**Hand-over after customer visit: AC servo motor, 750 W, 80 mm flange**

The customer builds small robots and machine-tool axes. They need a compact servo motor that follows fast moves and runs from their existing 200 V class amplifier. They expect to take 50,000 a year. It is a mid-priced product, so cost counts, but not ahead of life. Processes and suppliers are open.

**Output**
- 2.39 N m continuous at 3000 rpm, 7.16 N m for 3 s, and 5000 rpm at light load. The amplifier gives 4.4 A continuous and 13.4 A peak.
- Rotor inertia below 1 kg cm², because the axes reverse constantly.
- Cogging below 5 % of rated torque.
- Incremental position feedback, 13 bits a turn, over a 5 V serial line (RS-485).

**Fit to the machine**
- Flange 80 mm square, four M6 screws on a 90 mm circle, pilot 70 h7 × 3 mm.
- Plain shaft 16 h6, ending 40 mm from the mounting face, for a clamping coupling.
- At most 165 mm behind the mounting face, within the flange's square. Lead exits may stand 15 mm proud on one side.
- Mass up to 4 kg.
- Two flying leads of at least 250 mm, with a four-way power plug (Universal MATE-N-LOK) and a six-way encoder plug in IEEE 1394 form.

**Loads and life**
- 392 N across the shaft, 35 mm from the face, all the time; 147 N along it, either way, now and then.
- 20,000 hours of bearing life at 3000 rpm under that side load.

**Surroundings**
- Runs in 0 to 40 °C, bolted to a metal machine plate. Stored at −20 to 60 °C.
- Oil mist and splashes: IP55, except at the shaft's opening, which faces the machine's dry side.

**Service**
- Their workshop wants to change the position sensor without opening the motor itself.

# The design

**Torque inside an 80 mm square**

The flange fixes the width, so the length and the rotor's diameter are what I can trade. Torque grows with rotor diameter squared times length, and inertia with the fourth power of diameter. I take a stator 76 mm outside, 35.5 mm in the bore and 60 mm long. At 22 kPa of shear, 2π × 17.25² mm² × 60 mm gives 2.47 N m, just over the rating.

A 45 mm bore would need only 37 mm of stack. But at equal torque the inertia of magnets, core and the shaft inside it rises by (45/35.5)², from 0.52 to 0.84 kg cm². The rest of the shaft, the rings and the bearings add almost 0.2, which puts the rotor at the limit, and the slots lose depth. The slim rotor stays.

I choose twelve slots and eight poles, one coil on each tooth. Ten poles would use the copper better, but the coils of a phase would no longer be in step and could not all lie in parallel. With eight poles they can: four coils a phase, each of 164 turns of 0.425 mm wire. A 5 mm tooth at about 1.5 T carries 0.43 mWb, so 4.44 × 66.7 Hz × 164 × 0.43 mWb × √3 gives 36 V between lines at 1000 rpm, or 0.59 N m/A. At 4.4 A that is 2.6 N m. At 5000 rpm it is 180 V, a peak of 255 V against about 280 V on the amplifier's rectified supply: 9 % to spare, if the tooth's 1.5 T is right.

The magnets are N45SH arcs of 33.5°, a little over a slot pitch, so that the slots' pulls on their two edges cancel. At 5000 rpm each 11 g magnet pulls outward with 47 N. A 0.25 mm glass binding takes that at about 4 MPa and leaves 0.5 mm of air.

The winding has 0.73 Ω a phase: 3 × 4.4² × 0.73 = 42 W cold, and about 57 W hot. The body's sides, 0.046 m² at 10 W/m²K, would need a rise of over 120 K to shed it. The iron's loss at 200 Hz comes on top and is yet to be worked out. The machine's plate must therefore take a large share, and the path to the flange has to be metal all the way. Alumina-filled epoxy round the coils carries their heat to the frame.

**A frame that holds the iron**

A die-cast pot would save a joint, but its draft would have to be machined out along the stator seat. I use a 6063-T6 extrusion 88 mm long, bored through, between two A380 die castings. At this volume dies for all three pay. Four M4 × 100 screws run through channels in the section, each open to the bore by a slit, so the extrusion die needs only one core. At 2.5 kN a screw, the joint holds 4 × 2.5 kN × 0.1 × 38 mm = 38 N m against the 7.16 N m peak. The corner reliefs lie 39.7 mm from the axis, 0.3 mm clear of an M6 cap head.

The frame is shrunk over 120 sheets of 0.5 mm M400-50A, nominally 0.08 mm tight. Aluminium outgrows steel, so at full heat the grip nearly goes, and a stack at the small end of its tolerance does come loose. Each sheet therefore has a tab in the slit of an unused channel. Even alone, the row of tabs takes peak torque at about 5 MPa on the slit's side.

**Holding the shaft**

The bearing centres are 92.5 mm apart. The side load puts 392 × 136.5 / 92.5 = 578 N on the front one and 186 N on the rear. A 6003 (about 6.0 kN) would last some 6,000 hours. A 6004 (about 9.4 kN) lasts (9400/578)³ million turns, or 24,000 hours at 3000 rpm.

The 6004 is held both ways: collar and circlip on the shaft, shoulder and retainer in the bracket. The rear 6202 slides in its seat against a 60 N wave washer, so heat cannot load the pair against each other. Both have C3 clearance, because the tight journals use some of it up.

The shaft is C45, turned and ground. Its most heavily stressed section is the 15.6 mm grinding relief behind the output end: 392 N × 32 mm bends it at 34 MPa, and peak torque adds 10 MPa of shear. Even tripled for the relief's sharp corners, the bending is about 100 MPa, against some 250 MPa that C45 endures in rotation.

**Reading 8192 steps a turn**

A glass disc of 2048 lines, read four times, gives 13 bits. Its pattern runs 0.25 mm over the detector. A bare disc on the motor shaft would be cheaper, but it sits 118 mm from the fixed bearing. Aluminium outgrows steel there by about 0.08 mm over 60 K, and a 147 N thrust beats the 60 N washer and takes up the bearing's play as well. So the encoder gets its own two 6801 bearings, with a shim picked to set the gap.

Two sets of bearings on one shaft would fight if both were rigid. The encoder housing therefore hangs on a 0.3 mm stainless leaf with two crossed pairs of blades: stiff in rotation, soft in every other direction. Slots in the leaf trim the electrical zero. The encoder shaft sits on a 1:10 taper with an M3 screw; an M4 in the same hole jacks it off.

**Leads and seals**

The power lead enters under a moulded hood. Its rubber seal has a 6.4 mm hole for the 7 mm lead, so it grips as well as seals. The cores drop through a notch in the frame to a connection ring that joins the 24 coil tails. The earth core goes to a lug on the bare inside of the rear bracket. If the encoder lead left upward, its bend would need about 30 mm above the body, where 15 mm is allowed. So it lies across the cover in a rubber elbow, squeezed from 8 to 7.5 mm under a clamp: only the cores turn down, and the lead bends forward beside the hood. A 1.5 mm gasket under the cover is squeezed to 1.2 mm by ribs that stop on metal. Liquid sealant closes both frame joints, and thread lock the through threads.

**Order of building**

1. Stack, insulate and wind the stator, solder the connection ring, shrink the frame on and pour the resin.
2. Press rings and sheets on the shaft, bond and bind the magnets, balance, and add the bearings.
3. Seat the rotor in the front bracket and screw the retainer down.
4. Guide the stator over the rotor on a fixture, because the magnets pull hard. Fit rear bracket and body screws, then the hood.
5. Fit the encoder, plug it in, trim its zero and close the cover.

To change the encoder, the workshop opens only the lead clamp and the cover. The taper screw is reached through the main board's 7 mm hole, and the two mount screws lie outside the board.

**Against the brief**

- Rated torque: not shown. The 2.47 N m is only 3 % over, on an assumed shear and before iron and bearing drag. A field calculation must settle turns and stack before release; the temperature at that load in 40 °C air is to be tested.
- Peak torque: 13.4 A × 0.59 = 7.9 N m before saturation, which may take 9 %; to be tested.
- 5000 rpm at light load: not shown; the same calculation must confirm the 255 V, against the supply at its lowest.
- Inertia: met, about 0.7 kg cm².
- Cogging: estimated below 0.1 N m against 0.12 allowed; to be tested.
- Feedback: not shown. The disc gives 8192 counts, but the chips that read them and send them over RS-485 are still to be chosen.
- Flange, pilot and shaft: met as given.
- Size: met, with a body 145 mm long and a hood 12 mm proud; both leads run forward within 14 mm of the body's top.
- Mass: met, at most 3.4 kg with leads.
- Leads: met, about 285 and 295 mm, with the plugs asked for.
- Side load and bearing life: met by the bearing's rating, 24,000 hours; the life of its grease when hot is to be tested. If the full outward thrust also acted all the time, life would fall to about 13,600 hours. Now and then is met: at up to a quarter of the time, 20,000 hours remain.
- IP55 and the temperature range: to be tested.
- Sensor change: met, but the new encoder's zero has to be trimmed with the rotor locked by direct current.
- Cost: not costed; the parts have still to be priced for 50,000 a year.

Three weak spots stay open. The stator relies on its tabs and resin when hot: the loosest stack must stand peak torque reversals at full heat, or the shrink must be made tighter and its tolerance narrower. Shrinking the frame on widens its ends, which gives the bracket spigots a few hundredths of a millimetre of play, out of 0.5 mm of air gap; the shrunk bores have to be gauged and the spigots sized to suit. And the encoder's main board runs at an estimated 96 °C, so the emitter and the lead's plug and socket are of 125 °C grade, and the chips of both encoder boards, not in the model yet, must be too; a JST GH pair would be good for only 85 °C. The make of the plug and socket is still to be picked, to fit the room drawn for them.

design.py (build123d, millimetres) builds the pieces and their assembly, and ends with product, the parts list, where each made piece names the folder of its shop programs. Its other words: bodies: what moves as one, the first standing still; joins: how the copies of a body hold; joints: a tree, each at 0 in the pose drawn; loose: taken away before the rest moves; cables: drawn only; order: each copy with the way it comes from, and how far; show: about six seconds of the product at work; stands: false if it is held, hung or bolted down; mounted: what a wall, door or bench holds; in_place: wound, tied or threaded where it sits; yearly: how many are made in a year; spec: the ratings, loads, sizes and flows of such a product; drives: what moves each axis; tools: tool points with their payload; tolerances: datums, sizes and fits that matter, by piece. Part 1 of 2:

FILE: design.py
"""750 W AC servo motor with an 80 mm flange, eight poles, twelve slots and a 13-bit optical encoder."""

import math
from functools import cache

from build123d import *

# The motor's own axes: z runs back from the mounting face, y points up. Sections are lists of (radius, z).

# ---- Outside
SIDE = 80
LENGTH = 145
BAND = 49  # the flat on each side, between the corner reliefs
RELIEF_R = 39.7  # floor of a relief from the axis; it clears an M6 cap head
RELIEF_FILLET = 5
EDGE_R = 1.5
FLANGE_T = 8
FLANGE_CORNER_R = 8
MOUNT_PCD = 90  # mounting face of the 80 mm servo frame: four M6 on 90, pilot 70 h7 x 3, shaft 16 h6 x 40
MOUNT_HOLE = 7
PILOT_D = 70
PILOT_H = 3
OUTPUT_D = 16
OUTPUT_L = 40
FRAME_Z = 16
REAR_Z = 104  # joint of frame and rear bracket
GASKET_Z = 111
COVER_Z = 112.2
LABEL = (34, 21, 0.1)
LABEL_Z = 55

# ---- Shop sizes
STOCK = 0.5  # on cast faces that are machined
CAST_R = 0.8  # inside corners of die castings
LEAD_IN = 0.5
PITCH = {2: 0.4, 3: 0.5, 4: 0.7}
CLEAR = {2: 2.4, 3: 3.4, 4: 4.5}
DRILL_POINT = 140

# ---- Screws along the corners: two pinwheels, one for the body and one for the cover
TIE = (19.7, 35.2)
COVER_SCREWS = [(TIE[0], TIE[1]), (-TIE[1], TIE[0]), (-TIE[0], -TIE[1]), (TIE[1], -TIE[0])]
BODY_SCREWS = [(-x, y) for x, y in COVER_SCREWS]
BODY_SCREW_L = 100
BODY_HEAD = (7.4, 4)  # counterbore
BODY_THREAD = 10.2
CHANNEL_SLIT = 3

# ---- Bearings, greased and sealed: bore, outside, width
FRONT_BEARING = (20, 42, 12)  # 6004 C3
REAR_BEARING = (15, 35, 11)  # 6202 C3
ENCODER_BEARING = (12, 21, 5)  # 6801
FRONT_BEARING_Z = 3
REAR_BEARING_Z = 96
WAVE_WASHER = (29, 34.6, 0.4, 1.7)  # bore, outside, strip, working height; 3.2 free, 60 N
CIRCLIP_T = 1.2  # DIN 471 20 x 1.2
CIRCLIP_GROOVE = (19, 1.3)

# ---- Stator
SLOTS = 12
SHEET = 0.5
SHEETS = 120
STACK_L = SHEETS * SHEET
STACK_Z = 27
STATOR_D = 76
STATOR_SHRINK = 0.08  # at full heat the frame nearly lets go; the key tabs and the resin then carry the torque
STATOR_BORE = 35.5
TOOTH_W = 5
SLOT_TOP = 19.4
SLOT_FLOOR = 33
SLOT_NECK = (18.6, 2)  # radius, width
SLOT_R = 1
KEY_TAB = (39, 2.8)  # radius, width; it lies in the slit of a screw channel
KEY_ANGLE = math.degrees(math.atan2(TIE[1], TIE[0]))
PEG_R = 35.3
PEG_D = 2
PEG_L = 2.4
PEG_ANGLE = 90  # of the first of three
PEG_HOLE = 2.3
INSULATOR_T = 1.5
INSULATOR_H = 8
LINER_T = 0.25
LINER_L = STACK_L + 2 * INSULATOR_T
LINER_TOP = 19.7
COIL_FLANGE = 19.6  # back of the insulator's inner flanges
COIL_SPAN = (20.1, 31.7)  # along the tooth; 164 turns of 0.425 wire, four coils of a phase in parallel
COIL_BUILD = 4.8  # at the yoke; it leaves the winding needle a lane of 1.8 between two coils
TAIL_AT = (30.3, 4.5)
TAIL_D = 0.5
TAIL_HOLE = 0.8
RING_Z = STACK_Z + STACK_L + INSULATOR_H
RING = (45, 72, 1.6)  # connection ring: bore, outside, thickness
PHASE_PADS = [(7.9, 24.3), (2.7, 25.4), (-2.7, 25.4)]  # U, V, W
PHASE_HOLE = 1.25

# ---- Rotor
POLES = 8
CORE_BORE = 20
CORE_PRESS = 0.03
CORE_D = 28.6
KEYWAY = (3, 8.8)  # width, floor from the axis; a tab of each sheet lies in it
CORE_RIB = (2.6, 0.7)  # between the magnets: width, height
MAGNET_D = 34
MAGNET_ARC = 33.5  # a slot pitch and a little more: the pulls of the slots on its two edges cancel, and the rotor doesn't cog
BINDING_D = 34.5
BALANCE_RING = (30, 3)
BALANCE_BORE = 19.98  # 0.05 tight, so that the brass still grips when hot
COLLAR_D = 24
TAIL_Z = 114  # the encoder sits on a 1:10 taper
TAPER = (9, 8, 10)
TAIL_THREAD = 8.5
RELIEF = (0.2, 1.1)  # grinding relief: depth, width
JOURNAL_PRESS = 0.01

# ---- Brackets and frame
FRAME_L = REAR_Z - FRAME_Z
FRAME_FRONT_BORE = 75
LEAD_NOTCH = (8, 6, 3.5)  # width, depth, corner; under the hood
RECESS_D = 67
RECESS_Z = 0.5
FRONT_SPIGOT_H = 2.5
SHOULDER_D = 37
FRONT_HUB = (49, 17)  # diameter, end
POCKET_D = 71
RETAINER_SCREW_R = 29
RETAINER_THREAD = 8.2
RETAINER_T = 3
RETAINER_Z = RECESS_Z - 0.15  # it stands off the recess, so that its nose takes up the tolerance of the bearing's width
REAR_T = GASKET_Z - REAR_Z
REAR_WEB = 3
REAR_SPIGOT_H = 3
REAR_HUB_D = 42
COVER_BORE = 72
MOUNT_Z = 114
MOUNT_SCREW_R = 30.5
EARTH_AT = (-22, 18)
EARTH_ANGLE = 240

# ---- Cover and lead exits
COVER_L = LENGTH - COVER_Z
COVER_END = 2.5
COVER_POCKET = 8.5
GASKET_SQUEEZE = 0.3  # of 1.5, under the cover
GASKET_BORE = 71.4  # it hugs the spigot
GASKET_HOLE = 3.2
EXIT_W = 22
EXIT_SCREW_X = 7.5
EXIT_SEAT_Y = 45.5  # under the heads of the four screws
EXIT_THREAD = 6
HOOD_Z = 91
HOOD_L = 20
HOOD_FOOT = 1.5  # it stands on the rear bracket and sets the seal's squeeze
HOOD_Y = SIDE / 2 + HOOD_FOOT
HOOD_H = (8, 10.5)  # eaves, ridge
HOOD_WALL = 1.8
HOOD_SCREW_Z = 107
HOOD_ARCH = 9.6
HOOD_PAD = (EXIT_W + 1, STOCK - 0.05)  # on the rear bracket, milled level with the frame: width, stock
SEAL_T = 2  # 50 Shore A: it follows the hood's nose, which overhangs the screws
SEAL_BLOCK = 3.5
SEAL_BORE = 6.4
POWER_LEAD_D = 7
POWER_LEAD_Y = 45
CLAMP_L = 18  # across the motor: the lead leaves to the side, and only its cores turn down
CLAMP_Y = 39.5
CLAMP_H = 9.7
CLAMP_Z = COVER_Z + EXIT_W / 2
BUSH = (8, 14.4)  # width, length
BUSH_SQUEEZE = 0.5
BUSH_BORE = 5
SIGNAL_LEAD_D = 5.5
SIGNAL_LEAD_Y = CLAMP_Y + POWER_LEAD_Y - HOOD_Y  # as high over its seat as the power lead
SIGNAL_HOLE = 6
SIGNAL_HOLE_X = 3  # where the cores go down, from the middle of the clamp

# ---- Encoder
MOUNT_T = 0.3
MOUNT_FOOT_R = 20
HOUSING_Z = 123  # rear face of its plate
HOUSING_D = 51.6
HOUSING_T = 3
FOOT_H = HOUSING_Z - MOUNT_Z - MOUNT_T
ENCODER_BEARING_Z = 115.5
BEARING_SHIM = (12.1, 14.5, 0.5)  # between the inner rings: it parts the outer rings for their preload, and is picked to set the disc's gap
ENCODER_BEARING_PITCH = ENCODER_BEARING[2] + BEARING_SHIM[2]
HUB_Z = 114.5
HUB_L = 15
DISC_Z = 127.5
DISC = (12.1, 40, 1)
TRACK_R = 17
DETECTOR_POST = 1.5  # the disc's pattern runs 0.25 over the detector chip
DETECTOR_SCREWS = [(-10.5, -17.5), (10.5, -17.5)]
DETECTOR_EDGE = (14.5, -13.5, 25.3)  # half width, inner edge, outer radius
BOARD_T = 1
BOARD_Z = 134.5
BOARD_D = 54
BOARD_BORE = 7
BOARD_HOLE = 2.2
RING_SCREW_R = 23.3
RING_SCREWS = [(RING_SCREW_R * math.cos(math.radians(a)), RING_SCREW_R * math.sin(math.radians(a))) for a in (40, 140, 205, 335)]
HEADER_Y = -22.8
HEADER_PINS = [((i - 3.5) * 1.27, HEADER_Y) for i in range(8)]
HEADER_HOLE = 0.65
EMITTER_PINS = [(-1.27, -TRACK_R), (1.27, -TRACK_R)]
EMITTER_HOLE = 0.9
SOCKET_Y = 19

BASE = (Align.CENTER, Align.CENTER, Align.MIN)
TOP = (Align.CENTER, Align.CENTER, Align.MAX)


def slope(degrees):
    return math.tan(math.radians(degrees))


def polar(r, degrees):
    return r * math.cos(math.radians(degrees)), r * math.sin(math.radians(degrees))


def turned(section):
    """A section as a solid of revolution about z; a third number rounds that corner."""
    with BuildPart() as body:
        with BuildSketch(Plane.XZ) as sketch:
            Polygon(*[corner[:2] for corner in section], align=None)
            for r, z, radius in (corner for corner in section if len(corner) == 3):
                fillet(sketch.vertices().sort_by_distance((r, z, 0))[0], radius)
        revolve(axis=Axis.Z)
    return body.part


def drill_depth(d, thread):
    """How deep the full tap drill goes for so much thread."""
    return thread + 2 * PITCH[d]


def tapped(d, thread):
    """A blind tapped hole that goes down from z = 0."""
    r, deep = (d - PITCH[d]) / 2, drill_depth(d, thread)
    return turned([(0, 0), (d / 2, 0), (d / 2, -thread), (r, -thread), (r, -deep), (0, -deep - r / slope(DRILL_POINT / 2))])


def cored(sketch, depth, draft, floor_r):
    """What a core of this outline takes out: drafted, and rounded at its floor."""
    with BuildPart() as pockets:
        extrude(sketch, amount=depth, taper=draft)
        fillet(pockets.edges().group_by(Axis.Z)[-1 if depth > 0 else 0], floor_r)
    return pockets.part


def tube(bore, outside, length):
    with BuildPart() as ring:
        with BuildSketch():
            Circle(outside / 2)
            Circle(bore / 2, mode=Mode.SUBTRACT)
        extrude(amount=length)
    return ring.part


def body_outline(side=SIDE):
    """The square with four relieved corners that frame, brackets and cover share."""
    inset = (SIDE - side) / 2
    flat, band = side / 2, BAND / 2 - inset
    knee = (RELIEF_R - inset) * math.sqrt(2) - band
    corner = [(flat, band), (knee, band), (band, knee), (band, flat)]
    with BuildSketch() as outline:
        Polygon(*[p for c, s in ((1, 0), (0, 1), (-1, 0), (0, -1)) for p in [(c * x - s * y, s * x + c * y) for x, y in corner]], align=None)
        by_reach = outline.vertices().sort_by_distance((0, 0, 0))
        fillet(by_reach[:8], RELIEF_FILLET + inset)
        fillet(outline.vertices().sort_by_distance((0, 0, 0))[-8:], EDGE_R - inset)
    return outline.sketch


# ---- Housing

FRONT_FACE_CUT = [(PILOT_D / 2, 0), (PILOT_D / 2, 0.4 - PILOT_H), (PILOT_D / 2 - 0.4, -PILOT_H), (RECESS_D / 2 + 0.3, -PILOT_H)]
FRONT_BORE_CUT = [(RECESS_D / 2 + 0.3, -PILOT_H), (RECESS_D / 2, 0.3 - PILOT_H), (RECESS_D / 2, RECESS_Z), (FRONT_BEARING[1] / 2 + LEAD_IN, RECESS_Z),
                  (FRONT_BEARING[1] / 2, RECESS_Z + LEAD_IN), (FRONT_BEARING[1] / 2, FRONT_BEARING_Z + FRONT_BEARING[2]),
                  (SHOULDER_D / 2, FRONT_BEARING_Z + FRONT_BEARING[2]), (SHOULDER_D / 2, FRONT_HUB[1] + 0.5)]
FRONT_SPIGOT_R = FRAME_FRONT_BORE / 2  # both spigots are transition fits: their play comes as the frame is shrunk on the stack, which widens its ends
FRONT_SPIGOT_CUT = [(FRONT_SPIGOT_R, FRAME_Z), (FRONT_SPIGOT_R, FRAME_Z + FRONT_SPIGOT_H - LEAD_IN), (FRONT_SPIGOT_R - LEAD_IN, FRAME_Z + FRONT_SPIGOT_H), (POCKET_D / 2 - 1, FRAME_Z + FRONT_SPIGOT_H)]
RETAINER_SCREWS = [polar(RETAINER_SCREW_R, a) for a in (90, 210, 330)]
MOUNT_HOLES = [polar(MOUNT_PCD / 2, a) for a in (45, 135, 225, 315)]


@cache
def front_bracket_casting():
    web, top = 4, FRAME_Z + FRONT_SPIGOT_H + STOCK
    hub_r, pocket_r = FRONT_HUB[0] / 2, POCKET_D / 2
    with BuildPart() as casting:
        with BuildSketch(Plane.XY.offset(-STOCK)):
            RectangleRounded(SIDE, SIDE, FLANGE_CORNER_R)
        extrude(amount=FLANGE_T + STOCK, taper=1)
        extrude(Pos(0, 0, -STOCK) * body_outline(), amount=FRAME_Z + 2 * STOCK, taper=1)
        add(turned([(0, -PILOT_H - STOCK), (PILOT_D / 2 + 0.4, -PILOT_H - STOCK), (PILOT_D / 2 + 0.6, -STOCK), (FRONT_SPIGOT_R + 0.6, -STOCK),
                    (FRONT_SPIGOT_R + 0.6, FRAME_Z + STOCK), (FRONT_SPIGOT_R + 0.4, top), (0, top)]))  # pilot and spigot
        add(turned([(0, -PILOT_H - STOCK), (RECESS_D / 2 - 0.4, -PILOT_H - STOCK), (RECESS_D / 2 - 0.6, 0, CAST_R), (FRONT_BEARING[1] / 2 - 0.3, 0),
                    (FRONT_BEARING[1] / 2 - 0.8, FRONT_BEARING_Z + FRONT_BEARING[2] - STOCK, CAST_R), (SHOULDER_D / 2 - 0.4, FRONT_BEARING_Z + FRONT_BEARING[2] - STOCK),
                    (SHOULDER_D / 2 - 0.6, FRONT_HUB[1]), (pocket_r - 0.1, FRONT_HUB[1]), (pocket_r, top), (0, top)]), mode=Mode.SUBTRACT)  # cored recess and seat
        with BuildSketch(Plane.XY.offset(FRONT_HUB[1]), mode=Mode.PRIVATE) as pockets:  # six pockets leave three screw bosses and three ribs
            Circle(pocket_r - 0.1)
            Circle(hub_r, mode=Mode.SUBTRACT)
            with PolarLocations(RETAINER_SCREW_R + 1, 3, 90):
                Rectangle(14, 6, mode=Mode.SUBTRACT)
            with PolarLocations(RETAINER_SCREW_R + 1, 3, 30):
                Rectangle(14, 2.2, mode=Mode.SUBTRACT)
            fillet(pockets.vertices(), 2)
        add(cored(pockets.sketch, web - FRONT_HUB[1], 2.5, 1), mode=Mode.SUBTRACT)
        with Locations(*[(x, y, -STOCK) for x, y in MOUNT_HOLES]):
            Cone(MOUNT_HOLE / 2 - 0.8, MOUNT_HOLE / 2 - 0.3, FLANGE_T + STOCK, align=BASE, mode=Mode.SUBTRACT)
        with Locations(*[(x, y, FRAME_Z + STOCK) for x, y in COVER_SCREWS]):  # cores out the thick corners
            Cone(1.5, 2, 12, align=TOP, mode=Mode.SUBTRACT)
        with Locations(*[(x, y, FRAME_Z + STOCK) for x, y in BODY_SCREWS]):  # cored leads for the tap drill
            Cone(1.1, 1.45, 11.8, align=TOP, mode=Mode.SUBTRACT)
    return casting.part


def make_front_bracket():
    with BuildPart() as bracket:
        add(front_bracket_casting())
        add(turned([(SIDE, -5), (SIDE, 0), *FRONT_FACE_CUT[:-1], *FRONT_BORE_CUT, (0, FRONT_BORE_CUT[-1][1]), (0, -5)]), mode=Mode.SUBTRACT)
        add(turned([(SIDE, 22), (SIDE, FRAME_Z), *FRONT_SPIGOT_CUT, (FRONT_SPIGOT_CUT[-1][0], 22)]), mode=Mode.SUBTRACT)
        with Locations(*MOUNT_HOLES):
            Cylinder(MOUNT_HOLE / 2, FLANGE_T, align=BASE, mode=Mode.SUBTRACT)
        with Locations(*[Location((x, y, RECESS_Z), (180, 0, 0)) for x, y in RETAINER_SCREWS]):
            add(tapped(3, RETAINER_THREAD), mode=Mode.SUBTRACT)
        with Locations(*[(x, y, FRAME_Z) for x, y in BODY_SCREWS]):
            add(tapped(4, BODY_THREAD), mode=Mode.SUBTRACT)
    return bracket.part


RETAINER_R = RECESS_D / 2 - 0.15
RETAINER_NOSE = FRONT_BEARING_Z - RETAINER_Z
RETAINER_NOSE_R = FRONT_BEARING[1] / 2 - 0.05
RETAINER_CUT = [(RETAINER_NOSE_R, 0), (RETAINER_NOSE_R, RETAINER_NOSE - 0.3), (RETAINER_NOSE_R - 0.3, RETAINER_NOSE), (SHOULDER_D / 2 - 1, RETAINER_NOSE)]
COUNTERSINK = 6.8  # ISO 10642 M3


@cache
def retainer_casting():
    dish = 1.5 - RETAINER_T
    return turned([(10.9, dish), (21, dish), (24.5, -RETAINER_T), (RETAINER_R - 0.15, -RETAINER_T), (RETAINER_R, STOCK), (RETAINER_NOSE_R + 0.55, STOCK, CAST_R),
                   (RETAINER_NOSE_R + 0.4, RETAINER_NOSE + STOCK), (SHOULDER_D / 2, RETAINER_NOSE + STOCK), (SHOULDER_D / 2 - 0.3, STOCK, CAST_R), (10.7, STOCK)])


def make_bearing_retainer():
    """The black disc inside the pilot; its nose clamps the outer ring of the front bearing."""
    with BuildPart() as retainer:
        add(retainer_casting())
        add(turned([(SIDE, 5), (SIDE, 0), *RETAINER_CUT, (RETAINER_CUT[-1][0], 5)]), mode=Mode.SUBTRACT)
        with Locations(*[Location((x, y, -RETAINER_T), (180, 0, 0)) for x, y in RETAINER_SCREWS]):
            CounterSinkHole(CLEAR[3] / 2, COUNTERSINK / 2, RETAINER_T, 90)
    return retainer.part


def frame_section(bore):
    """The extruded section, with eight screw channels that open into the bore."""
    with BuildSketch() as section:
        add(body_outline())
        Circle(bore / 2, mode=Mode.SUBTRACT)
        for x, y in COVER_SCREWS + BODY_SCREWS:
            with Locations(Location((x, y), math.degrees(math.atan2(y, x)))):
                Circle(CLEAR[4] / 2, mode=Mode.SUBTRACT)
                Rectangle(5, CHANNEL_SLIT, align=(Align.MAX, Align.CENTER), mode=Mode.SUBTRACT)
    return section.sketch


FRAME_BORE_CUT = [(STATOR_D / 2 + 0.3, FRAME_L), (STATOR_D / 2, FRAME_L - LEAD_IN), (STATOR_D / 2, STACK_Z - FRAME_Z), (FRAME_FRONT_BORE / 2, STACK_Z - FRAME_Z),
                  (FRAME_FRONT_BORE / 2, 0.3), (FRAME_FRONT_BORE / 2 + 0.3, 0)]


def make_frame():
    width, depth, corner = LEAD_NOTCH
    with BuildPart() as frame:
        extrude(frame_section(FRAME_FRONT_BORE - 1), amount=FRAME_L)
        add(turned([(0, FRAME_L), *FRAME_BORE_CUT, (0, 0)]), mode=Mode.SUBTRACT)
        with BuildSketch(Plane.XZ.offset(-SIDE / 2)):
            with Locations((0, FRAME_L)):
                RectangleRounded(width, 2 * depth, corner)
        extrude(amount=5, mode=Mode.SUBTRACT)
    return frame.part


REAR_SPIGOT_R = STATOR_D / 2
REAR_HUB_END = REAR_BEARING_Z - REAR_Z
REAR_SEAT_FLOOR = REAR_HUB_END + REAR_BEARING[2] + WAVE_WASHER[3]
REAR_SEAT_R = REAR_BEARING[1] / 2 + 0.01  # the outer ring slides
REAR_SPIGOT_CUT = [(REAR_SPIGOT_R, 0), (REAR_SPIGOT_R, LEAD_IN - REAR_SPIGOT_H), (REAR_SPIGOT_R - LEAD_IN, -REAR_SPIGOT_H), (POCKET_D / 2 - 1, -REAR_SPIGOT_H)]
REAR_SEAT_CUT = [(REAR_SEAT_R + LEAD_IN, REAR_HUB_END), (REAR_SEAT_R, REAR_HUB_END + LEAD_IN), (REAR_SEAT_R, REAR_SEAT_FLOOR), (6, REAR_SEAT_FLOOR)]
MOUNT_SCREWS = [(MOUNT_SCREW_R, 0), (-MOUNT_SCREW_R, 0)]
POST_TOP = MOUNT_Z - REAR_Z


@cache
def rear_bracket_casting():
    floor, lip = REAR_T - REAR_WEB, -REAR_SPIGOT_H - STOCK
    hub_r, pocket_r, rim_r = REAR_HUB_D / 2, POCKET_D / 2, COVER_BORE / 2 - 0.15
    with BuildPart() as casting:
        extrude(Pos(0, 0, -STOCK) * body_outline(), amount=REAR_T + STOCK, taper=1.5)
        with BuildSketch(Plane.XY.offset(-STOCK)):
            with Locations((0, SIDE / 2 + HOOD_PAD[1])):
                Rectangle(HOOD_PAD[0], 2, align=(Align.CENTER, Align.MAX))
        extrude(amount=REAR_T + STOCK, taper=1)
        add(turned([(pocket_r, lip), (REAR_SPIGOT_R + 0.4, lip), (REAR_SPIGOT_R + 0.6, -STOCK), (pocket_r - 0.2, -STOCK)]))  # spigot for the frame
        with BuildSketch(Plane.XY.offset(-STOCK)):
            with Locations((0, pocket_r + 1)):
                Rectangle(15, 8)
        extrude(amount=-REAR_SPIGOT_H, taper=-4, mode=Mode.SUBTRACT)  # way for the cores of the power lead
        add(turned([(0, -STOCK), (pocket_r - 0.2, -STOCK), (pocket_r - 0.2, 0), (0, 0)]), mode=Mode.SUBTRACT)
        with BuildSketch(mode=Mode.PRIVATE) as pockets:
            Circle(pocket_r - 0.2)
            Circle(hub_r + 0.3, mode=Mode.SUBTRACT)
            with PolarLocations(28, 2, 0):  # under the encoder's posts
                Rectangle(17, 6, mode=Mode.SUBTRACT)
            with Locations(*[Location(polar(28, a), a) for a in (240, 300)]):
                Rectangle(17, 2.2, mode=Mode.SUBTRACT)
            with Locations((-EXIT_SCREW_X, 27), (EXIT_SCREW_X, 27)):  # for the hood's screws
                Rectangle(5.5, 20, mode=Mode.SUBTRACT)
            with Locations(Location(EARTH_AT, math.degrees(math.atan2(EARTH_AT[1], EARTH_AT[0])))):
                Rectangle(17, 6.5, mode=Mode.SUBTRACT)
            fillet(pockets.vertices(), 1.5)
        add(cored(pockets.sketch, floor, 4, CAST_R), mode=Mode.SUBTRACT)
        add(turned([(0, REAR_HUB_END), (hub_r, REAR_HUB_END), (hub_r + 0.3, 0), (0, 0)]))
        add(turned([(0, REAR_HUB_END), (REAR_SEAT_R - 0.3, REAR_HUB_END), (REAR_SEAT_R - 0.8, REAR_SEAT_FLOOR - STOCK, CAST_R), (7, REAR_SEAT_FLOOR - STOCK),
                    (6.8, REAR_T), (0, REAR_T)]), mode=Mode.SUBTRACT)
        add(turned([(rim_r - 2.2, REAR_T), (rim_r, REAR_T), (rim_r - 0.1, POST_TOP - 0.4), (rim_r - 0.5, POST_TOP), (rim_r - 2, POST_TOP)]))  # spigot for the cover
        with Locations(*[(x, y, REAR_T) for x, y in MOUNT_SCREWS]):  # posts for the encoder's mount
            Cone(4.5, 4.3, POST_TOP - REAR_T, align=BASE)
    return casting.part


def make_rear_bracket():
    with BuildPart() as bracket:
        add(rear_bracket_casting())
        add(turned([(SIDE, -5), (SIDE, 0), *REAR_SPIGOT_CUT, (REAR_SPIGOT_CUT[-1][0], -5)]), mode=Mode.SUBTRACT)
        add(turned([(0, REAR_HUB_END), *REAR_SEAT_CUT, (0, REAR_SEAT_FLOOR)]), mode=Mode.SUBTRACT)
        with Locations((0, SIDE / 2, 0)):
            Box(SIDE, 1, REAR_T, align=(Align.CENTER, Align.MIN, Align.MIN), mode=Mode.SUBTRACT)  # seat of the hood
        with Locations(*[(x, y, REAR_T) for x, y in BODY_SCREWS]):
            CounterBoreHole(CLEAR[4] / 2, BODY_HEAD[0] / 2, BODY_HEAD[1], REAR_T)
        with Locations(*COVER_SCREWS, *MOUNT_SCREWS, EARTH_AT):  # M3, through
            Cylinder(3 / 2, POST_TOP, align=BASE, mode=Mode.SUBTRACT)
        with Locations(*[Location((x, SIDE / 2, HOOD_SCREW_Z - REAR_Z), (-90, 0, 0)) for x in (-EXIT_SCREW_X, EXIT_SCREW_X)]):
            add(tapped(3, EXIT_THREAD), mode=Mode.SUBTRACT)
    return bracket.part


COVER_SEAT = (CLAMP_L + 2, EXIT_W + 1)  # milled flat for the lead clamp


@cache
def cover_casting():
    seat, deep = COVER_L - COVER_POCKET, COVER_L - COVER_END
    with BuildPart() as casting:
        extrude(body_outline(), amount=COVER_L, taper=0.8)
        fillet(casting.edges().group_by(Axis.Z)[-1], 0.8)
        with BuildSketch(Plane.XY.offset(seat)):  # open pockets for the screw heads
            with PolarLocations(0, 4):
                with Locations((TIE[0] - 3.3, TIE[1] - 3.3)):
                    RectangleRounded(16, 16, 3.3, align=Align.MIN)
        extrude(amount=COVER_POCKET, taper=-2, mode=Mode.SUBTRACT)
        bore = COVER_BORE / 2
        with BuildPart(mode=Mode.SUBTRACT) as room:
            add(turned([(0, 0), (bore + 0.4, 0), (bore, 0.4), (bore - deep * slope(1.7), deep), (0, deep)]))
            fillet(room.edges().group_by(Axis.Z)[-1], 2)
        with BuildSketch(Plane.XY.offset(MOUNT_Z - COVER_Z)):  # four ribs land on the bracket's spigot and set the gasket's squeeze
            with PolarLocations(bore - 0.6, 4, 45):
                RectangleRounded(3, 2.4, 0.5)
        extrude(amount=deep - MOUNT_Z + COVER_Z + 0.5, taper=-1.5)
        with Locations(*COVER_SCREWS):
            Cone(CLEAR[3] / 2 + 0.6, CLEAR[3] / 2, seat, align=BASE, mode=Mode.SUBTRACT)
        with Locations(*BODY_SCREWS):  # cores out the thick corners
            Cone(2.6, 1.8, 22, align=BASE, mode=Mode.SUBTRACT)
    return casting.part


def make_encoder_cover():
    with BuildPart() as cover:
        add(cover_casting())
        with BuildSketch(Plane.XZ.offset(-CLAMP_Y)):
            RectangleRounded(COVER_SEAT[0], 2 * COVER_SEAT[1], 4)
        extrude(amount=-1, mode=Mode.SUBTRACT)
        with BuildSketch(Plane.XZ.offset(-CLAMP_Y)):
            with Locations((SIGNAL_HOLE_X, EXIT_W / 2)):
                Circle(SIGNAL_HOLE / 2)
            with Locations((0, EXIT_W / 2 - EXIT_SCREW_X), (0, EXIT_W / 2 + EXIT_SCREW_X)):  # M3, through
                Circle(3 / 2)
        extrude(amount=7, mode=Mode.SUBTRACT)
    return cover.part


def make_cover_gasket():
    with BuildPart() as gasket:
        with BuildSketch():
            add(body_outline(SIDE - 0.3))
            Circle(GASKET_BORE / 2, mode=Mode.SUBTRACT)
            with Locations(*COVER_SCREWS):
                Circle(GASKET_HOLE / 2, mode=Mode.SUBTRACT)
        extrude(amount=COVER_Z - GASKET_Z + GASKET_SQUEEZE)
    return gasket.part


def make_label():
    with BuildPart() as label:
        with BuildSketch():
            RectangleRounded(LABEL[0], LABEL[1], 1)
        extrude(amount=LABEL[2])
    return label.part


# ---- Lead exits; these stand on the motor's top, z up and y toward the rear

HOOD_SCREWS = [(x, HOOD_SCREW_Z - HOOD_Z) for x in (-EXIT_SCREW_X, EXIT_SCREW_X)]
HOOD_ROOM = 11.5  # where the room for the cores ends


def vault(half, eaves, ridge, front, rear):
    """A block under an arched roof, from y = front to rear, with draft on its four sides."""
    with BuildPart() as block:
        with BuildSketch():
            with Locations((0, (front + rear) / 2)):
                RectangleRounded(2 * half, rear - front, 1)
        extrude(amount=ridge + 1, taper=3)
        with BuildSketch(Plane.XZ):
            with BuildLine():
                roof = ThreePointArc((-half - 0.5, eaves), (0, ridge), (half + 0.5, eaves))
                Polyline(roof @ 1, (half + 0.5, 0), (-half - 0.5, 0), roof @ 0)
            make_face()
        extrude(amount=2 * HOOD_L, both=True, mode=Mode.INTERSECT)
    return block.part


def hood_room():
    eaves, ridge = (h - HOOD_WALL for h in HOOD_H)
    with BuildPart() as room:
        add(vault(EXIT_W / 2 - HOOD_WALL, eaves + 0.5, ridge, HOOD_WALL, HOOD_ROOM))
        with BuildSketch(Plane.YZ):
            Polygon((HOOD_ROOM - 1, 0), (HOOD_L - HOOD_WALL, 0), (HOOD_L - HOOD_WALL - 0.2, eaves - 0.2), (HOOD_ROOM + 1.5, ridge - 0.3), (HOOD_ROOM - 1, ridge - 0.3), align=None)
        extrude(amount=2.6, both=True)
        with BuildSketch():
            with Locations((0, HOOD_L / 2)):
                Rectangle(2 * EXIT_W, 2 * HOOD_L)
        extrude(amount=-1, mode=Mode.SUBTRACT)
    return room.part


def lead_arch(width):
    """An arched opening for a lead, over a seat at z = 0."""
    lead = POWER_LEAD_Y - HOOD_Y
    with BuildSketch(Plane.XZ) as arch:
        with BuildLine():
            crown = ThreePointArc((-width / 2, lead + 0.2), (0, lead + width / 2), (width / 2, lead + 0.2))
            Polyline(crown @ 1, (width / 2 + 0.3, 0), (-width / 2 - 0.3, 0), crown @ 0)
        make_face()
    return arch.sketch


def head_pockets(screws, seat):
    """Pockets for two pan heads, open to the sides."""
    with BuildSketch(Plane.XY.offset(seat)) as pockets:
        with Locations(*[(x + math.copysign(3, x), y) for x, y in screws]):
            SlotOverall(12, 6)
    return pockets.sketch


def hood_corners(radius):
    """The two rear corners, from so far round each screw outward."""
    with BuildSketch() as corners:
        with Locations(*[(x + math.copysign(3, x), y + 3) for x, y in HOOD_SCREWS]):
            RectangleRounded(6 + 2 * radius, 6 + 2 * radius, radius)
    return corners.sketch


def hood_footprint():
    with BuildSketch() as footprint:
        with Locations((0, HOOD_L / 2)):
            RectangleRounded(EXIT_W, HOOD_L, 1)
    return footprint.sketch


def make_lead_hood():
    eaves, ridge = HOOD_H
    with BuildPart() as hood:
        add(vault(EXIT_W / 2, eaves, ridge, 0, HOOD_L))
        with BuildSketch(Plane.YZ):  # the roof falls to the rear
            Polygon((HOOD_L - 6, ridge + 0.1), (HOOD_L + 1, eaves - 0.5), (HOOD_L + 1, ridge + 0.1), align=None)
        extrude(amount=EXIT_W, both=True, mode=Mode.SUBTRACT)
        add(hood_room(), mode=Mode.SUBTRACT)
        extrude(lead_arch(HOOD_ARCH), amount=HOOD_WALL + 1, dir=(0, 1, 0), mode=Mode.SUBTRACT)
        with BuildSketch(Plane.XY.offset(EXIT_SEAT_Y - HOOD_Y)):  # pockets for the screw heads
            add(hood_corners(2.9))
        extrude(amount=ridge, taper=-1, mode=Mode.SUBTRACT)
        with BuildSketch():  # feet
            add(hood_corners(2.6))
            add(hood_footprint(), mode=Mode.INTERSECT)
        extrude(amount=-HOOD_FOOT)
        with Locations(*HOOD_SCREWS):
            Cylinder(CLEAR[3] / 2, 2 * ridge, mode=Mode.SUBTRACT)
    return hood.part


def make_hood_seal():
    """A gasket under the hood, with a block and collar that the hood squeezes onto the lead as its strain relief"""
    eaves, ridge = (h - HOOD_WALL for h in HOOD_H)
    with BuildPart() as seal:
        add(vault(EXIT_W / 2 - HOOD_WALL, eaves + 0.7, ridge + 0.2, HOOD_WALL, HOOD_WALL + SEAL_BLOCK))
        extrude(Pos(0, 0.5, 0) * lead_arch(HOOD_ARCH + GASKET_SQUEEZE), amount=HOOD_WALL + 0.5, dir=(0, 1, 0))  # collar in the hood's arch
        with BuildSketch():
            add(hood_footprint())
            add(hood_corners(2.8), mode=Mode.SUBTRACT)
            with Locations((0, HOOD_ROOM)):
                RectangleRounded(LEAD_NOTCH[0], 4.8, 1.5, align=(Align.CENTER, Align.MAX), mode=Mode.SUBTRACT)
        extrude(amount=-SEAL_T)
        with Locations(Location((0, 0, POWER_LEAD_Y - HOOD_Y), (-90, 0, 0))):
            Cylinder(SEAL_BORE / 2, HOOD_ROOM, align=BASE, mode=Mode.SUBTRACT)
    return seal.part


CLAMP_SCREWS = [(-EXIT_SCREW_X, 0), (EXIT_SCREW_X, 0)]


def make_lead_clamp():
    """It is turned to stand across the motor; the lead leaves it toward -y."""
    with BuildPart() as clamp:
        with BuildSketch():
            RectangleRounded(EXIT_W, CLAMP_L, 1.2)
        extrude(amount=CLAMP_H, taper=1)
        fillet(clamp.edges().group_by(Axis.Z)[-1], 0.6)
        extrude(head_pockets(CLAMP_SCREWS, EXIT_SEAT_Y - CLAMP_Y), amount=CLAMP_H, taper=-1, mode=Mode.SUBTRACT)
        extrude(Pos(0, -BUSH[1] / 2, 0) * lead_arch(BUSH[0]), amount=BUSH[1], dir=(0, 1, 0), mode=Mode.SUBTRACT)
        extrude(Pos(0, -CLAMP_L / 2 - 1, 0) * lead_arch(SIGNAL_HOLE), amount=CLAMP_L / 2, dir=(0, 1, 0), mode=Mode.SUBTRACT)
        with Locations(*CLAMP_SCREWS):
            Cylinder(CLEAR[3] / 2, CLAMP_H, align=BASE, mode=Mode.SUBTRACT)
        with BuildSketch():  # cored corners
            with GridLocations(15.2, 10, 2, 2):
                RectangleRounded(4.2, 1.8, 0.6)
        extrude(amount=4, taper=1, mode=Mode.SUBTRACT)
    return clamp.part


def make_lead_bush():
    """An elbow that the clamp squeezes onto the lead, and onto the cover round the hole for the cores"""
    width, length = BUSH
    height = SIGNAL_LEAD_Y - CLAMP_Y
    with BuildPart() as bush:
        extrude(Pos(0, -length / 2, 0) * lead_arch(width), amount=length, dir=(0, 1, 0))
        with BuildSketch():
            Rectangle(width + 0.6, length)
        extrude(amount=-BUSH_SQUEEZE)
        with Locations(Location((0, -length / 2, height), (-90, 0, 0))):
            Cylinder(BUSH_BORE / 2, length - 1.2, align=BASE, mode=Mode.SUBTRACT)
        with BuildSketch(Plane.XY.offset(-BUSH_SQUEEZE)):  # way down for the cores
            with Locations((0, SIGNAL_HOLE_X - 1)):
                SlotOverall(7.4, 4.6, rotation=90)
        extrude(amount=BUSH_SQUEEZE + height, mode=Mode.SUBTRACT)
    return bush.part


# ---- Stator

def slot_flank(u):
    """Half the width of a slot, u from the axis."""
    return u * slope(180 / SLOTS) - TOOTH_W / 2 / math.cos(math.pi / SLOTS)


def slot_outline():
    neck, mouth = SLOT_NECK[0], SLOT_NECK[1] / 2
    half = [(STATOR_BORE / 2 - 1, mouth), (neck, mouth), (SLOT_TOP, slot_flank(SLOT_TOP)), (SLOT_FLOOR, slot_flank(SLOT_FLOOR))]
    with BuildSketch() as slot:
        Polygon(*[(u, -v) for u, v in half], *half[::-1], align=None)
        fillet(slot.vertices().group_by(Axis.X)[-1], SLOT_R)
    return slot.sketch


def stator_outline():
    # Each sheet is one ring, not twelve segments, and the coils are needle-wound
    with BuildSketch() as sheet:
        Circle((STATOR_D + STATOR_SHRINK) / 2)
        with Locations(Location((0, 0), KEY_ANGLE)):
            Rectangle(*KEY_TAB, align=(Align.MIN, Align.CENTER))
        Circle(STATOR_BORE / 2, mode=Mode.SUBTRACT)
        with PolarLocations(0, SLOTS, 180 / SLOTS):
            add(slot_outline(), mode=Mode.SUBTRACT)
        with PolarLocations(PEG_R, 3, PEG_ANGLE):
            Circle(PEG_HOLE / 2, mode=Mode.SUBTRACT)
    return sheet.sketch


def make_stator_lamination():
    with BuildPart() as lamination:
        extrude(stator_outline(), amount=SHEET)
    return lamination.part


@cache
def make_end_insulator():
    """It lies on z = 0; coils are wound between its inner flanges and its outer wall."""
    inner = STATOR_BORE / 2 + 0.6
    with BuildPart() as insulator:
        with BuildSketch():
            Circle(FRAME_FRONT_BORE / 2 - 0.5)
            Circle(inner + 0.85, mode=Mode.SUBTRACT)
            with PolarLocations(0, SLOTS, 180 / SLOTS):
                add(slot_outline(), mode=Mode.SUBTRACT)
        extrude(amount=INSULATOR_T)
        with BuildSketch():
            with PolarLocations((inner + COIL_FLANGE) / 2, SLOTS):
                Rectangle(COIL_FLANGE - inner, 7.8)
        extrude(amount=INSULATOR_H - 2.5, taper=0.7)
        with BuildSketch(Plane.XY.offset(INSULATOR_T)):
            with PolarLocations(SLOT_FLOOR + 1, SLOTS):
                RectangleRounded(1.5, 11, 0.4)
        extrude(amount=INSULATOR_H - INSULATOR_T, taper=0.7)
        with PolarLocations(PEG_R, 3, PEG_ANGLE):
            Cone(PEG_D / 2 - 0.1, PEG_D / 2, PEG_L, align=TOP)
    return insulator.part


@cache
def make_slot_liner():
    with BuildPart() as liner:
        with BuildSketch():
            with BuildLine():
                FilletPolyline(*[(u, side * slot_flank(u)) for u, side in ((LINER_TOP, -1), (SLOT_FLOOR, -1), (SLOT_FLOOR, 1), (LINER_TOP, 1))], radius=SLOT_R)
                offset(amount=LINER_T, side=Side.LEFT)
            make_face()
        extrude(amount=LINER_L / 2, both=True)
    return liner.part


@cache
def make_coil():
    """One tooth's winding, about the middle of the stack, with its two tails."""
    window = TOOTH_W + 2 * LINER_T
    with BuildPart() as coil:
        with BuildSketch(Plane.YZ.offset(COIL_SPAN[1])):
            RectangleRounded(window + 2 * COIL_BUILD, LINER_L + 2 * COIL_BUILD, COIL_BUILD)
        extrude(amount=COIL_SPAN[0] - COIL_SPAN[1], taper=180 / SLOTS)
        Box(STATOR_D, window, LINER_L, mode=Mode.SUBTRACT)
        with Locations(*[(TAIL_AT[0], side * TAIL_AT[1], LINER_L / 2 + 2) for side in (-1, 1)]):
            Cylinder(TAIL_D / 2, INSULATOR_H - INSULATOR_T + RING[2] - 1, align=BASE)
    return coil.part


def tail_holes(tooth):
    """Where the start and the end of a coil pass through the connection ring."""
    c, s = polar(1, tooth * 360 / SLOTS)
    return [(c * TAIL_AT[0] - s * side * TAIL_AT[1], s * TAIL_AT[0] + c * side * TAIL_AT[1]) for side in (-1, 1)]


def make_connection_ring():
    with BuildPart() as board:
        add(tube(*RING))
        with Locations(*[p for tooth in range(SLOTS) for p in tail_holes(tooth)]):
            Hole(TAIL_HOLE / 2)
        with Locations(*PHASE_PADS):
            Hole(PHASE_HOLE / 2)
    return board.part


INSULATOR_PLACES = [Location((0, 0, -STACK_L / 2), (0, 180, 0)), Pos(0, 0, STACK_L / 2)]
TOOTH_PLACES = [Rot(0, 0, i * 360 / SLOTS) for i in range(SLOTS)]
SLOT_PLACES = [Rot(0, 0, (i + 0.5) * 360 / SLOTS) for i in range(SLOTS)]


def make_potting():
    """Epoxy cast round a mandrel whose rods keep the screw channels clear: it fills the slots and carries the heat of the coil ends to the frame."""
    half, end, bore = STACK_L / 2, STACK_L / 2 + INSULATOR_H - 0.4, STATOR_BORE / 2 + 0.25
    with BuildPart() as potting:
        add(turned([(bore, -end), (FRAME_FRONT_BORE / 2, -end), (FRAME_FRONT_BORE / 2, -half), (SLOT_FLOOR + 1, -half), (SLOT_FLOOR + 1, half),
                    (STATOR_D / 2, half), (STATOR_D / 2, end), (bore, end)]))
        extrude(stator_outline(), amount=half, both=True, mode=Mode.SUBTRACT)
        for places, piece in ((INSULATOR_PLACES, make_end_insulator()), (SLOT_PLACES, make_slot_liner()), (TOOTH_PLACES, make_coil())):
            with Locations(*places):
                add(piece, mode=Mode.SUBTRACT)
    return potting.part


# ---- Rotor

COLLAR_Z = FRONT_BEARING_Z + FRONT_BEARING[2]
SEAT_Z = STACK_Z - BALANCE_RING[1]
SEAT_END = STACK_Z + STACK_L + BALANCE_RING[1] + 1
JOURNAL_END = REAR_BEARING_Z + REAR_BEARING[2] + 1
TAIL_END = TAIL_Z + TAPER[2]
FRONT_JOURNAL_D = FRONT_BEARING[0] + JOURNAL_PRESS
REAR_JOURNAL_D = REAR_BEARING[0] + JOURNAL_PRESS
CORE_SEAT_D = CORE_BORE + CORE_PRESS


def shaft_front(stock=0.0):
    """From the output end to the collar, with so much left for grinding."""
    out, journal = OUTPUT_D / 2 + stock, FRONT_JOURNAL_D / 2 + stock
    return [(OUTPUT_D / 2 - 0.6, -OUTPUT_L), (out, 0.6 + stock - OUTPUT_L), (out, -PILOT_H), (FRONT_JOURNAL_D / 2 - LEAD_IN, -PILOT_H), (journal, LEAD_IN + stock - PILOT_H),
            (journal, COLLAR_Z), (COLLAR_D / 2, COLLAR_Z)]


def shaft_rear(stock=0.0):
    """From the tail to the collar."""
    journal, seat, abut = REAR_JOURNAL_D / 2 + stock, CORE_SEAT_D / 2 + stock, 9.6
    return [(TAPER[1] / 2 - 0.3, TAIL_END), (TAPER[1] / 2 + 0.015, TAIL_END - 0.3), (TAPER[0] / 2, TAIL_Z), (TAPER[0] / 2, TAIL_Z - 1), (6, TAIL_Z - 2.5), (6, JOURNAL_END),
            (REAR_JOURNAL_D / 2 - LEAD_IN, JOURNAL_END), (journal, JOURNAL_END - LEAD_IN - stock), (journal, REAR_BEARING_Z), (abut, REAR_BEARING_Z),
            (abut, SEAT_END + 1), (seat, SEAT_END - 2 * stock), (seat, SEAT_Z), (COLLAR_D / 2, SEAT_Z)]


FRONT_GROOVES = [(OUTPUT_D - 2 * RELIEF[0], -PILOT_H - RELIEF[1], RELIEF[1]), (CIRCLIP_GROOVE[0], FRONT_BEARING_Z - CIRCLIP_GROOVE[1], CIRCLIP_GROOVE[1]),
                 (FRONT_BEARING[0] - 2 * RELIEF[0], COLLAR_Z - RELIEF[1], RELIEF[1])]  # diameter, start, width
REAR_GROOVES = [(REAR_BEARING[0] - 2 * RELIEF[0], REAR_BEARING_Z, RELIEF[1]), (CORE_BORE - 2 * RELIEF[0], SEAT_Z, RELIEF[1])]
CENTRE_D = 4  # 60 degree centre holes


def make_shaft():
    centre = CENTRE_D / 2 / slope(30)
    with BuildPart() as shaft:
        add(turned([(0, centre - OUTPUT_L), (CENTRE_D / 2, -OUTPUT_L), *shaft_front(), *shaft_rear()[::-1], (CENTRE_D / 2, TAIL_END), (0, TAIL_END - centre)]))
        for d, start, width in FRONT_GROOVES + REAR_GROOVES:
            with Locations((0, 0, start)):
                add(tube(d, COLLAR_D, width), mode=Mode.SUBTRACT)
        with Locations((0, 0, TAIL_END)):
            add(tapped(3, TAIL_THREAD), mode=Mode.SUBTRACT)
        with BuildSketch(Plane.XZ.offset(-KEYWAY[1])):
            with Locations((0, (STACK_Z + REAR_BEARING_Z) / 2)):
                SlotCenterToCenter(REAR_BEARING_Z - STACK_Z, KEYWAY[0], rotation=90)
        extrude(amount=-2, mode=Mode.SUBTRACT)
    return shaft.part


def rotor_outline():
    with BuildSketch() as sheet:
        Circle(CORE_D / 2)
        with PolarLocations(CORE_D / 2, POLES, 180 / POLES):
            Rectangle(2 * CORE_RIB[1], CORE_RIB[0])
        Circle(CORE_BORE / 2, mode=Mode.SUBTRACT)
        with Locations((0, KEYWAY[1] + 0.2)):
            Rectangle(KEYWAY[0] - 0.1, 2, align=(Align.CENTER, Align.MIN))
    return sheet.sketch


def make_rotor_lamination():
    with BuildPart() as lamination:
        extrude(rotor_outline(), amount=SHEET)
    return lamination.part


def make_magnet():
    with BuildPart() as magnet:
        with BuildSketch(Plane.XZ.rotated((0, 0, -MAGNET_ARC / 2))):
            with Locations((CORE_D / 2, 0)):
                Rectangle((MAGNET_D - CORE_D) / 2, STACK_L, align=Align.MIN)
        revolve(axis=Axis.Z, revolution_arc=MAGNET_ARC)
    return magnet.part


def make_magnet_binding():
    return tube(MAGNET_D, BINDING_D, STACK_L)


def make_balance_ring():
    """It is drilled as each rotor's balancing asks; drawn undrilled"""
    with BuildPart() as ring:
        add(tube(BALANCE_BORE, *BALANCE_RING))
        chamfer(ring.edges().group_by(Axis.Z)[0].sort_by(SortBy.RADIUS)[0], 0.3)
    return ring.part


CAP_HEAD = [(-12.5, -9.5), (4, -9.6), (9.7, -4), (9.7, 4), (4, 9.7), (-4.5, 9.7), (-13, 3)]
CAP_WALL = 0.8
CAP_L = 32
CAP_GRIP = 3.5
CAP_STRETCH = 0.25  # its thin wall gives, and clings to the shaft


def make_shaft_cover():
    r, draft = (OUTPUT_D - CAP_STRETCH) / 2, CAP_L * slope(0.55)
    with BuildPart() as cover:
        with BuildSketch() as head:
            Polygon(*CAP_HEAD, align=None)
            fillet(head.vertices(), 2.5)
        extrude(amount=-CAP_GRIP, taper=6)
        with BuildSketch(Plane.XY.offset(-CAP_GRIP)):
            add(head.sketch)
            offset(amount=-1.3)
        extrude(amount=CAP_GRIP - 1.2, taper=3, mode=Mode.SUBTRACT)
        add(turned([(r, 0), (r + CAP_WALL + 2 * draft, 0), (r + CAP_WALL + draft, CAP_L), (r + draft, CAP_L)]))
    return cover.part


# ---- Encoder

HOUSING_SEAT = ENCODER_BEARING_Z - HOUSING_Z
HOUSING_HUB_END = HOUSING_SEAT + ENCODER_BEARING_PITCH + ENCODER_BEARING[2]
MOUNT_FEET = [(0, MOUNT_FOOT_R), (0, -MOUNT_FOOT_R)]
HOUSING_BORE = ENCODER_BEARING[1] + 0.02  # the outer rings are bonded in with 10 N of dead weight on the rear one, which takes up their play
HOUSING_THREAD = 4.4
FOOT_THREAD = 5.4


@cache
def housing_casting():
    r, hub, seat = HOUSING_D / 2, 13, HOUSING_BORE / 2
    with BuildPart() as casting:
        add(turned([(seat - 0.25, HOUSING_HUB_END), (hub - 0.2, HOUSING_HUB_END), (hub, 0, 0.6), (r - 0.4, 0), (r, -0.4), (r, -HOUSING_T), (hub + 0.2, -HOUSING_T, CAST_R),
                    (hub, HOUSING_SEAT - 1.2), (9, HOUSING_SEAT - 1.2), (9.1, HOUSING_SEAT + 0.3), (seat - 0.8, HOUSING_SEAT + 0.3)]))
        with Locations(*[(x, y, -HOUSING_T) for x, y in MOUNT_FEET]):
            Cone(2.3, 2.6, FOOT_H - HOUSING_T, align=TOP)
        with Locations(*[(x, y, -HOUSING_T) for x, y in RING_SCREWS + DETECTOR_SCREWS]):
            Cone(2.1, 2.3, HOUSING_THREAD - HOUSING_T, align=TOP)
        with Locations(*DETECTOR_SCREWS):
            Cone(2.6, 2.5, DETECTOR_POST, align=BASE)
    return casting.part


def make_encoder_housing():
    seat = HOUSING_BORE / 2
    with BuildPart() as housing:
        add(housing_casting())
        add(turned([(0, HOUSING_SEAT), (seat, HOUSING_SEAT), (seat, HOUSING_HUB_END - 0.3), (seat + 0.3, HOUSING_HUB_END), (0, HOUSING_HUB_END)]), mode=Mode.SUBTRACT)
        with Locations(*RING_SCREWS, *DETECTOR_SCREWS):  # M2, through
            Cylinder(2 / 2, 2 * HOUSING_THREAD, mode=Mode.SUBTRACT)
        with Locations(*[Location((x, y, -FOOT_H), (180, 0, 0)) for x, y in MOUNT_FEET]):
            add(tapped(2, FOOT_THREAD), mode=Mode.SUBTRACT)
    return housing.part


MOUNT_SLOT = (5, 3.2)  # lets the encoder be turned to its electrical zero
MOUNT_BLADE = 1.2  # each foot and each ear hangs in the middle of a blade this wide
MOUNT_BLADE_X = 24.8  # the ears' blades pass inside the posts
MOUNT_SLIT = (35, 2.6)  # it frees a blade from the plate
MOUNT_EAR = 7
MOUNT_PAD_R = 2.4
MOUNT_BORE = 28


def mount_outline():
    inset = (MOUNT_BLADE + MOUNT_SLIT[1]) / 2
    with BuildSketch() as leaf:
        RectangleRounded(2 * MOUNT_BLADE_X + MOUNT_BLADE, 2 * MOUNT_FOOT_R + MOUNT_BLADE, 2)
        RectangleRounded(2 * MOUNT_SCREW_R + 6.4, MOUNT_EAR, 2)
        with GridLocations(0, 2 * (MOUNT_FOOT_R - inset), 1, 2):
            SlotOverall(*MOUNT_SLIT, mode=Mode.SUBTRACT)
        with GridLocations(2 * (MOUNT_BLADE_X - inset), 0, 2, 1):
            SlotOverall(*MOUNT_SLIT, rotation=90, mode=Mode.SUBTRACT)
        with Locations(*MOUNT_FEET):
            Circle(MOUNT_PAD_R)
        fillet([v for v in leaf.vertices() if 1 < abs(v.X) < MOUNT_PAD_R or (abs(v.Y) < MOUNT_EAR and abs(v.X) < MOUNT_BLADE_X + MOUNT_BLADE)], 0.8)
        Circle(MOUNT_BORE / 2, mode=Mode.SUBTRACT)
    return leaf.sketch


def make_encoder_mount():
    """A leaf spring on two crossed pairs of blades: stiff against turning, soft across the axis, along it and in tilt."""
    with BuildPart() as mount:
        with BuildSketch():
            add(mount_outline())
            with Locations(*MOUNT_FEET):
                Circle(BOARD_HOLE / 2, mode=Mode.SUBTRACT)
            with Locations(*MOUNT_SCREWS):
                SlotOverall(*MOUNT_SLOT, rotation=90, mode=Mode.SUBTRACT)
        extrude(amount=MOUNT_T)
    return mount.part


HUB_R = (ENCODER_BEARING[0] + JOURNAL_PRESS / 2) / 2  # about k6: thin rings bear no more
HUB_SHOULDER = HOUSING_Z + HOUSING_HUB_END - HUB_Z
HUB_FLANGE_R = 9.5
HUB_BORE_DEPTH = TAIL_END - HUB_Z + 1
HUB_PILOT_D = 7.5
HUB_JACK = 4  # M4: the M3 taper screw passes through it, and an M4 in its place jacks the encoder off the taper
HUB_OUTSIDE = [(HUB_R - 0.3, 0), (HUB_R, 0.3), (HUB_R, HUB_SHOULDER), (7, HUB_SHOULDER), (7, HUB_SHOULDER + 0.5), (HUB_FLANGE_R, HUB_SHOULDER + 0.5)]
HUB_DISC_SEAT = [(5.7, HUB_L), (6, HUB_L - 0.3), (6, DISC_Z - HUB_Z), (HUB_FLANGE_R, DISC_Z - HUB_Z)]


def taper_r(z):
    return (TAPER[0] - (TAPER[0] - TAPER[1]) * (z + HUB_Z - TAIL_Z) / TAPER[2]) / 2


HUB_INSIDE = [(taper_r(0) + 0.3, 0), (taper_r(0.3), 0.3), (taper_r(HUB_BORE_DEPTH), HUB_BORE_DEPTH), (HUB_PILOT_D / 2, HUB_BORE_DEPTH)]


def make_encoder_shaft():
    return turned([*HUB_OUTSIDE, *HUB_DISC_SEAT[::-1], (HUB_JACK / 2, HUB_L), (HUB_JACK / 2, HUB_BORE_DEPTH), *HUB_INSIDE[-2::-1]])


def make_code_disc():
    return tube(*DISC)


DUST_RING_H = BOARD_Z - HOUSING_Z
DUST_SKIRT = 1.5
EMITTER_SHELF = 2

def make_dust_ring():
    """It closes the room between housing and main board, and holds the emitter over the track."""
    bore, top = HOUSING_D / 2 + 0.15, DUST_RING_H
    with BuildPart() as ring:
        add(turned([(bore, -DUST_SKIRT), (bore + 1.3, -DUST_SKIRT), (bore + 1.1, top), (bore - 0.2, top)]))
        with BuildSketch():
            for x, y in RING_SCREWS:
                with Locations(Location((x, y), math.degrees(math.atan2(y, x)))):
                    Circle(2.3)
                    Rectangle(3, 3, align=(Align.MIN, Align.CENTER))
        extrude(amount=top, taper=-0.7)
        with BuildSketch(Plane.XY.offset(top)):
            with Locations((0, -TRACK_R - 3.5)):
                RectangleRounded(16, 13, 2)
            Circle(bore + 0.5, mode=Mode.INTERSECT)
            with Locations((0, HEADER_Y)):
                RectangleRounded(11.4, 3, 0.6, mode=Mode.SUBTRACT)
        extrude(amount=-EMITTER_SHELF)
        with Locations((0, -TRACK_R, top - EMITTER_SHELF)):
            Cone(2.6, 2.7, 3, align=TOP)
        with Locations((0, -TRACK_R, top)):
            CounterBoreHole(1.55, 2, 1, 6)
        with Locations(*RING_SCREWS):
            Cone(1.1, 1.25, top, align=BASE, mode=Mode.SUBTRACT)
    return ring.part


def detector_outline():
    half, inner, outer = DETECTOR_EDGE
    with BuildSketch() as outline:
        Circle(outer)
        with Locations((0, inner)):
            Rectangle(2 * half, outer, align=(Align.CENTER, Align.MAX), mode=Mode.INTERSECT)
    return outline.sketch


def make_detector_board():
    with BuildPart() as board:
        extrude(detector_outline(), amount=BOARD_T)
        with Locations(*DETECTOR_SCREWS):
            Hole(BOARD_HOLE / 2)
        with Locations(*HEADER_PINS):
            Hole(HEADER_HOLE / 2)
    return board.part


def make_main_board():
    with BuildPart() as board:
        add(tube(BOARD_BORE, BOARD_D, BOARD_T))
        for places, d in ((RING_SCREWS, BOARD_HOLE), (HEADER_PINS, HEADER_HOLE), (EMITTER_PINS, EMITTER_HOLE)):
            with Locations(*places):
                Hole(d / 2)
    return board.part


# ---- Bought parts

def make_board_header():
    """Eight pins at 1.27 that stand on the detector board and reach through the main board."""
    reach = BOARD_Z - HOUSING_Z - DETECTOR_POST + 1.5
    with BuildPart() as header:
        Box(8 * 1.27, 2.1, 1.5, align=BASE)
        with Locations(*[(x, 0, -BOARD_T - 0.5) for x, _ in HEADER_PINS]):
            Cylinder(0.25, reach + BOARD_T + 0.5, align=BASE)
    return header.part


def make_emitter():
    with BuildPart() as led:
        Cylinder(1.5, 5, align=TOP)
        fillet(led.edges().sort_by(Axis.Z)[0], 1.4)
        Cylinder(1.9, 1, align=TOP)
        with Locations(*[(x, 0) for x, _ in EMITTER_PINS]):
            Cylinder(0.3, BOARD_T + 1, align=BASE)
    return led.part


def make_board_socket():
    """Five ways, side entry; its mouth faces +y."""
    with BuildPart() as socket:
        Box(9.5, 4.05, 4.25, align=BASE)
        with Locations((0, 0.5, 0.6)):
            Box(7.5, 3.05, 2.8, align=BASE, mode=Mode.SUBTRACT)
    return socket.part


def make_board_plug():
    with BuildPart() as plug:
        with Locations((0, 1.825, 0.6)):
            Box(7.5, 5.7, 2.8, align=BASE)
        with Locations((0, 3.5, 3.4)):
            Box(4, 2.2, 1.2, align=BASE)  # latch, which also keys it
    return plug.part


def race_split(bore, outside):
    return bore + 0.32 * (outside - bore)


def ball_track(r, width, play=0.0):
    """The row of balls as one bead between the rings"""
    return turned([(r - 0.3, width / 2 - 1 - play), (r + 0.7 + play, width / 2 - 1 - play), (r + 0.7 + play, width / 2 + 1 + play), (r - 0.3, width / 2 + 1 + play)])


def make_inner_ring(bore, outside, width):
    with BuildPart() as ring:
        add(tube(bore, race_split(bore, outside), width))
        add(ball_track(race_split(bore, outside) / 2, width))
    return ring.part


def make_outer_ring(bore, outside, width):
    with BuildPart() as ring:
        add(tube(race_split(bore, outside) + 0.5, outside, width))
        chamfer(ring.edges().filter_by(GeomType.CIRCLE).group_by(SortBy.RADIUS)[-1], 0.3)
        add(ball_track(race_split(bore, outside) / 2, width, 0.05), mode=Mode.SUBTRACT)
    return ring.part


def make_bearing_shim():
    return tube(*BEARING_SHIM)


def make_wave_washer():
    bore, outside, strip, high = WAVE_WASHER
    wave = (high - strip) / 2
    rims = [Edge.make_spline([(*polar(d / 2, a), wave + wave * math.cos(math.radians(3 * a))) for a in range(0, 360, 10)], periodic=True) for d in (bore, outside)]
    with BuildPart() as washer:
        extrude(Face.make_surface_from_curves(*rims), amount=strip, dir=(0, 0, 1))
    return washer.part


def make_circlip():
    inner, back, lug, gap = CIRCLIP_GROOVE[0] / 2, 2.6, 4, 3.6
    across = (gap + lug) / 2
    with BuildPart() as ring:
        with BuildSketch():
            with Locations((0, 0.2 * back)):
                Circle(inner + 0.8 * back)
            with Locations((-across, -0.6 * inner), (across, -0.6 * inner)):
                Rectangle(lug, inner + lug, align=(Align.CENTER, Align.MAX))
            Circle(inner + lug, mode=Mode.INTERSECT)
            Circle(inner, mode=Mode.SUBTRACT)
            Rectangle(gap, inner + 2 * lug, align=(Align.CENTER, Align.MAX), mode=Mode.SUBTRACT)
            with Locations(*[(x, -math.sqrt((inner + 2) ** 2 - across**2)) for x in (-across, across)]):
                Circle(1, mode=Mode.SUBTRACT)
        extrude(amount=CIRCLIP_T)
    return ring.part


def shank(d, length, top=0.0):
    tip = 0.12 * d
    return [(d / 2, top), (d / 2, tip - length), (d / 2 - tip, -length), (0, -length)]


def make_cap_screw(d, length):
    with BuildPart() as screw:
        add(turned([(0, d), (0.79 * d, d), (0.875 * d, 0.9 * d), (0.875 * d, 0), *shank(d, length)]))
        with BuildSketch(Plane.XY.offset(d)):
            RegularPolygon(0.375 * d, 6, major_radius=False)
        extrude(amount=-0.55 * d, mode=Mode.SUBTRACT)
    return screw.part


def make_countersunk_screw(d, length):
    with BuildPart() as screw:
        add(turned([(0, 0), (1.12 * d, 0), *shank(d, length, -0.62 * d)]))
        with BuildSketch():
            RegularPolygon(1, 6, major_radius=False)
        extrude(amount=-1.3, mode=Mode.SUBTRACT)
    return screw.part
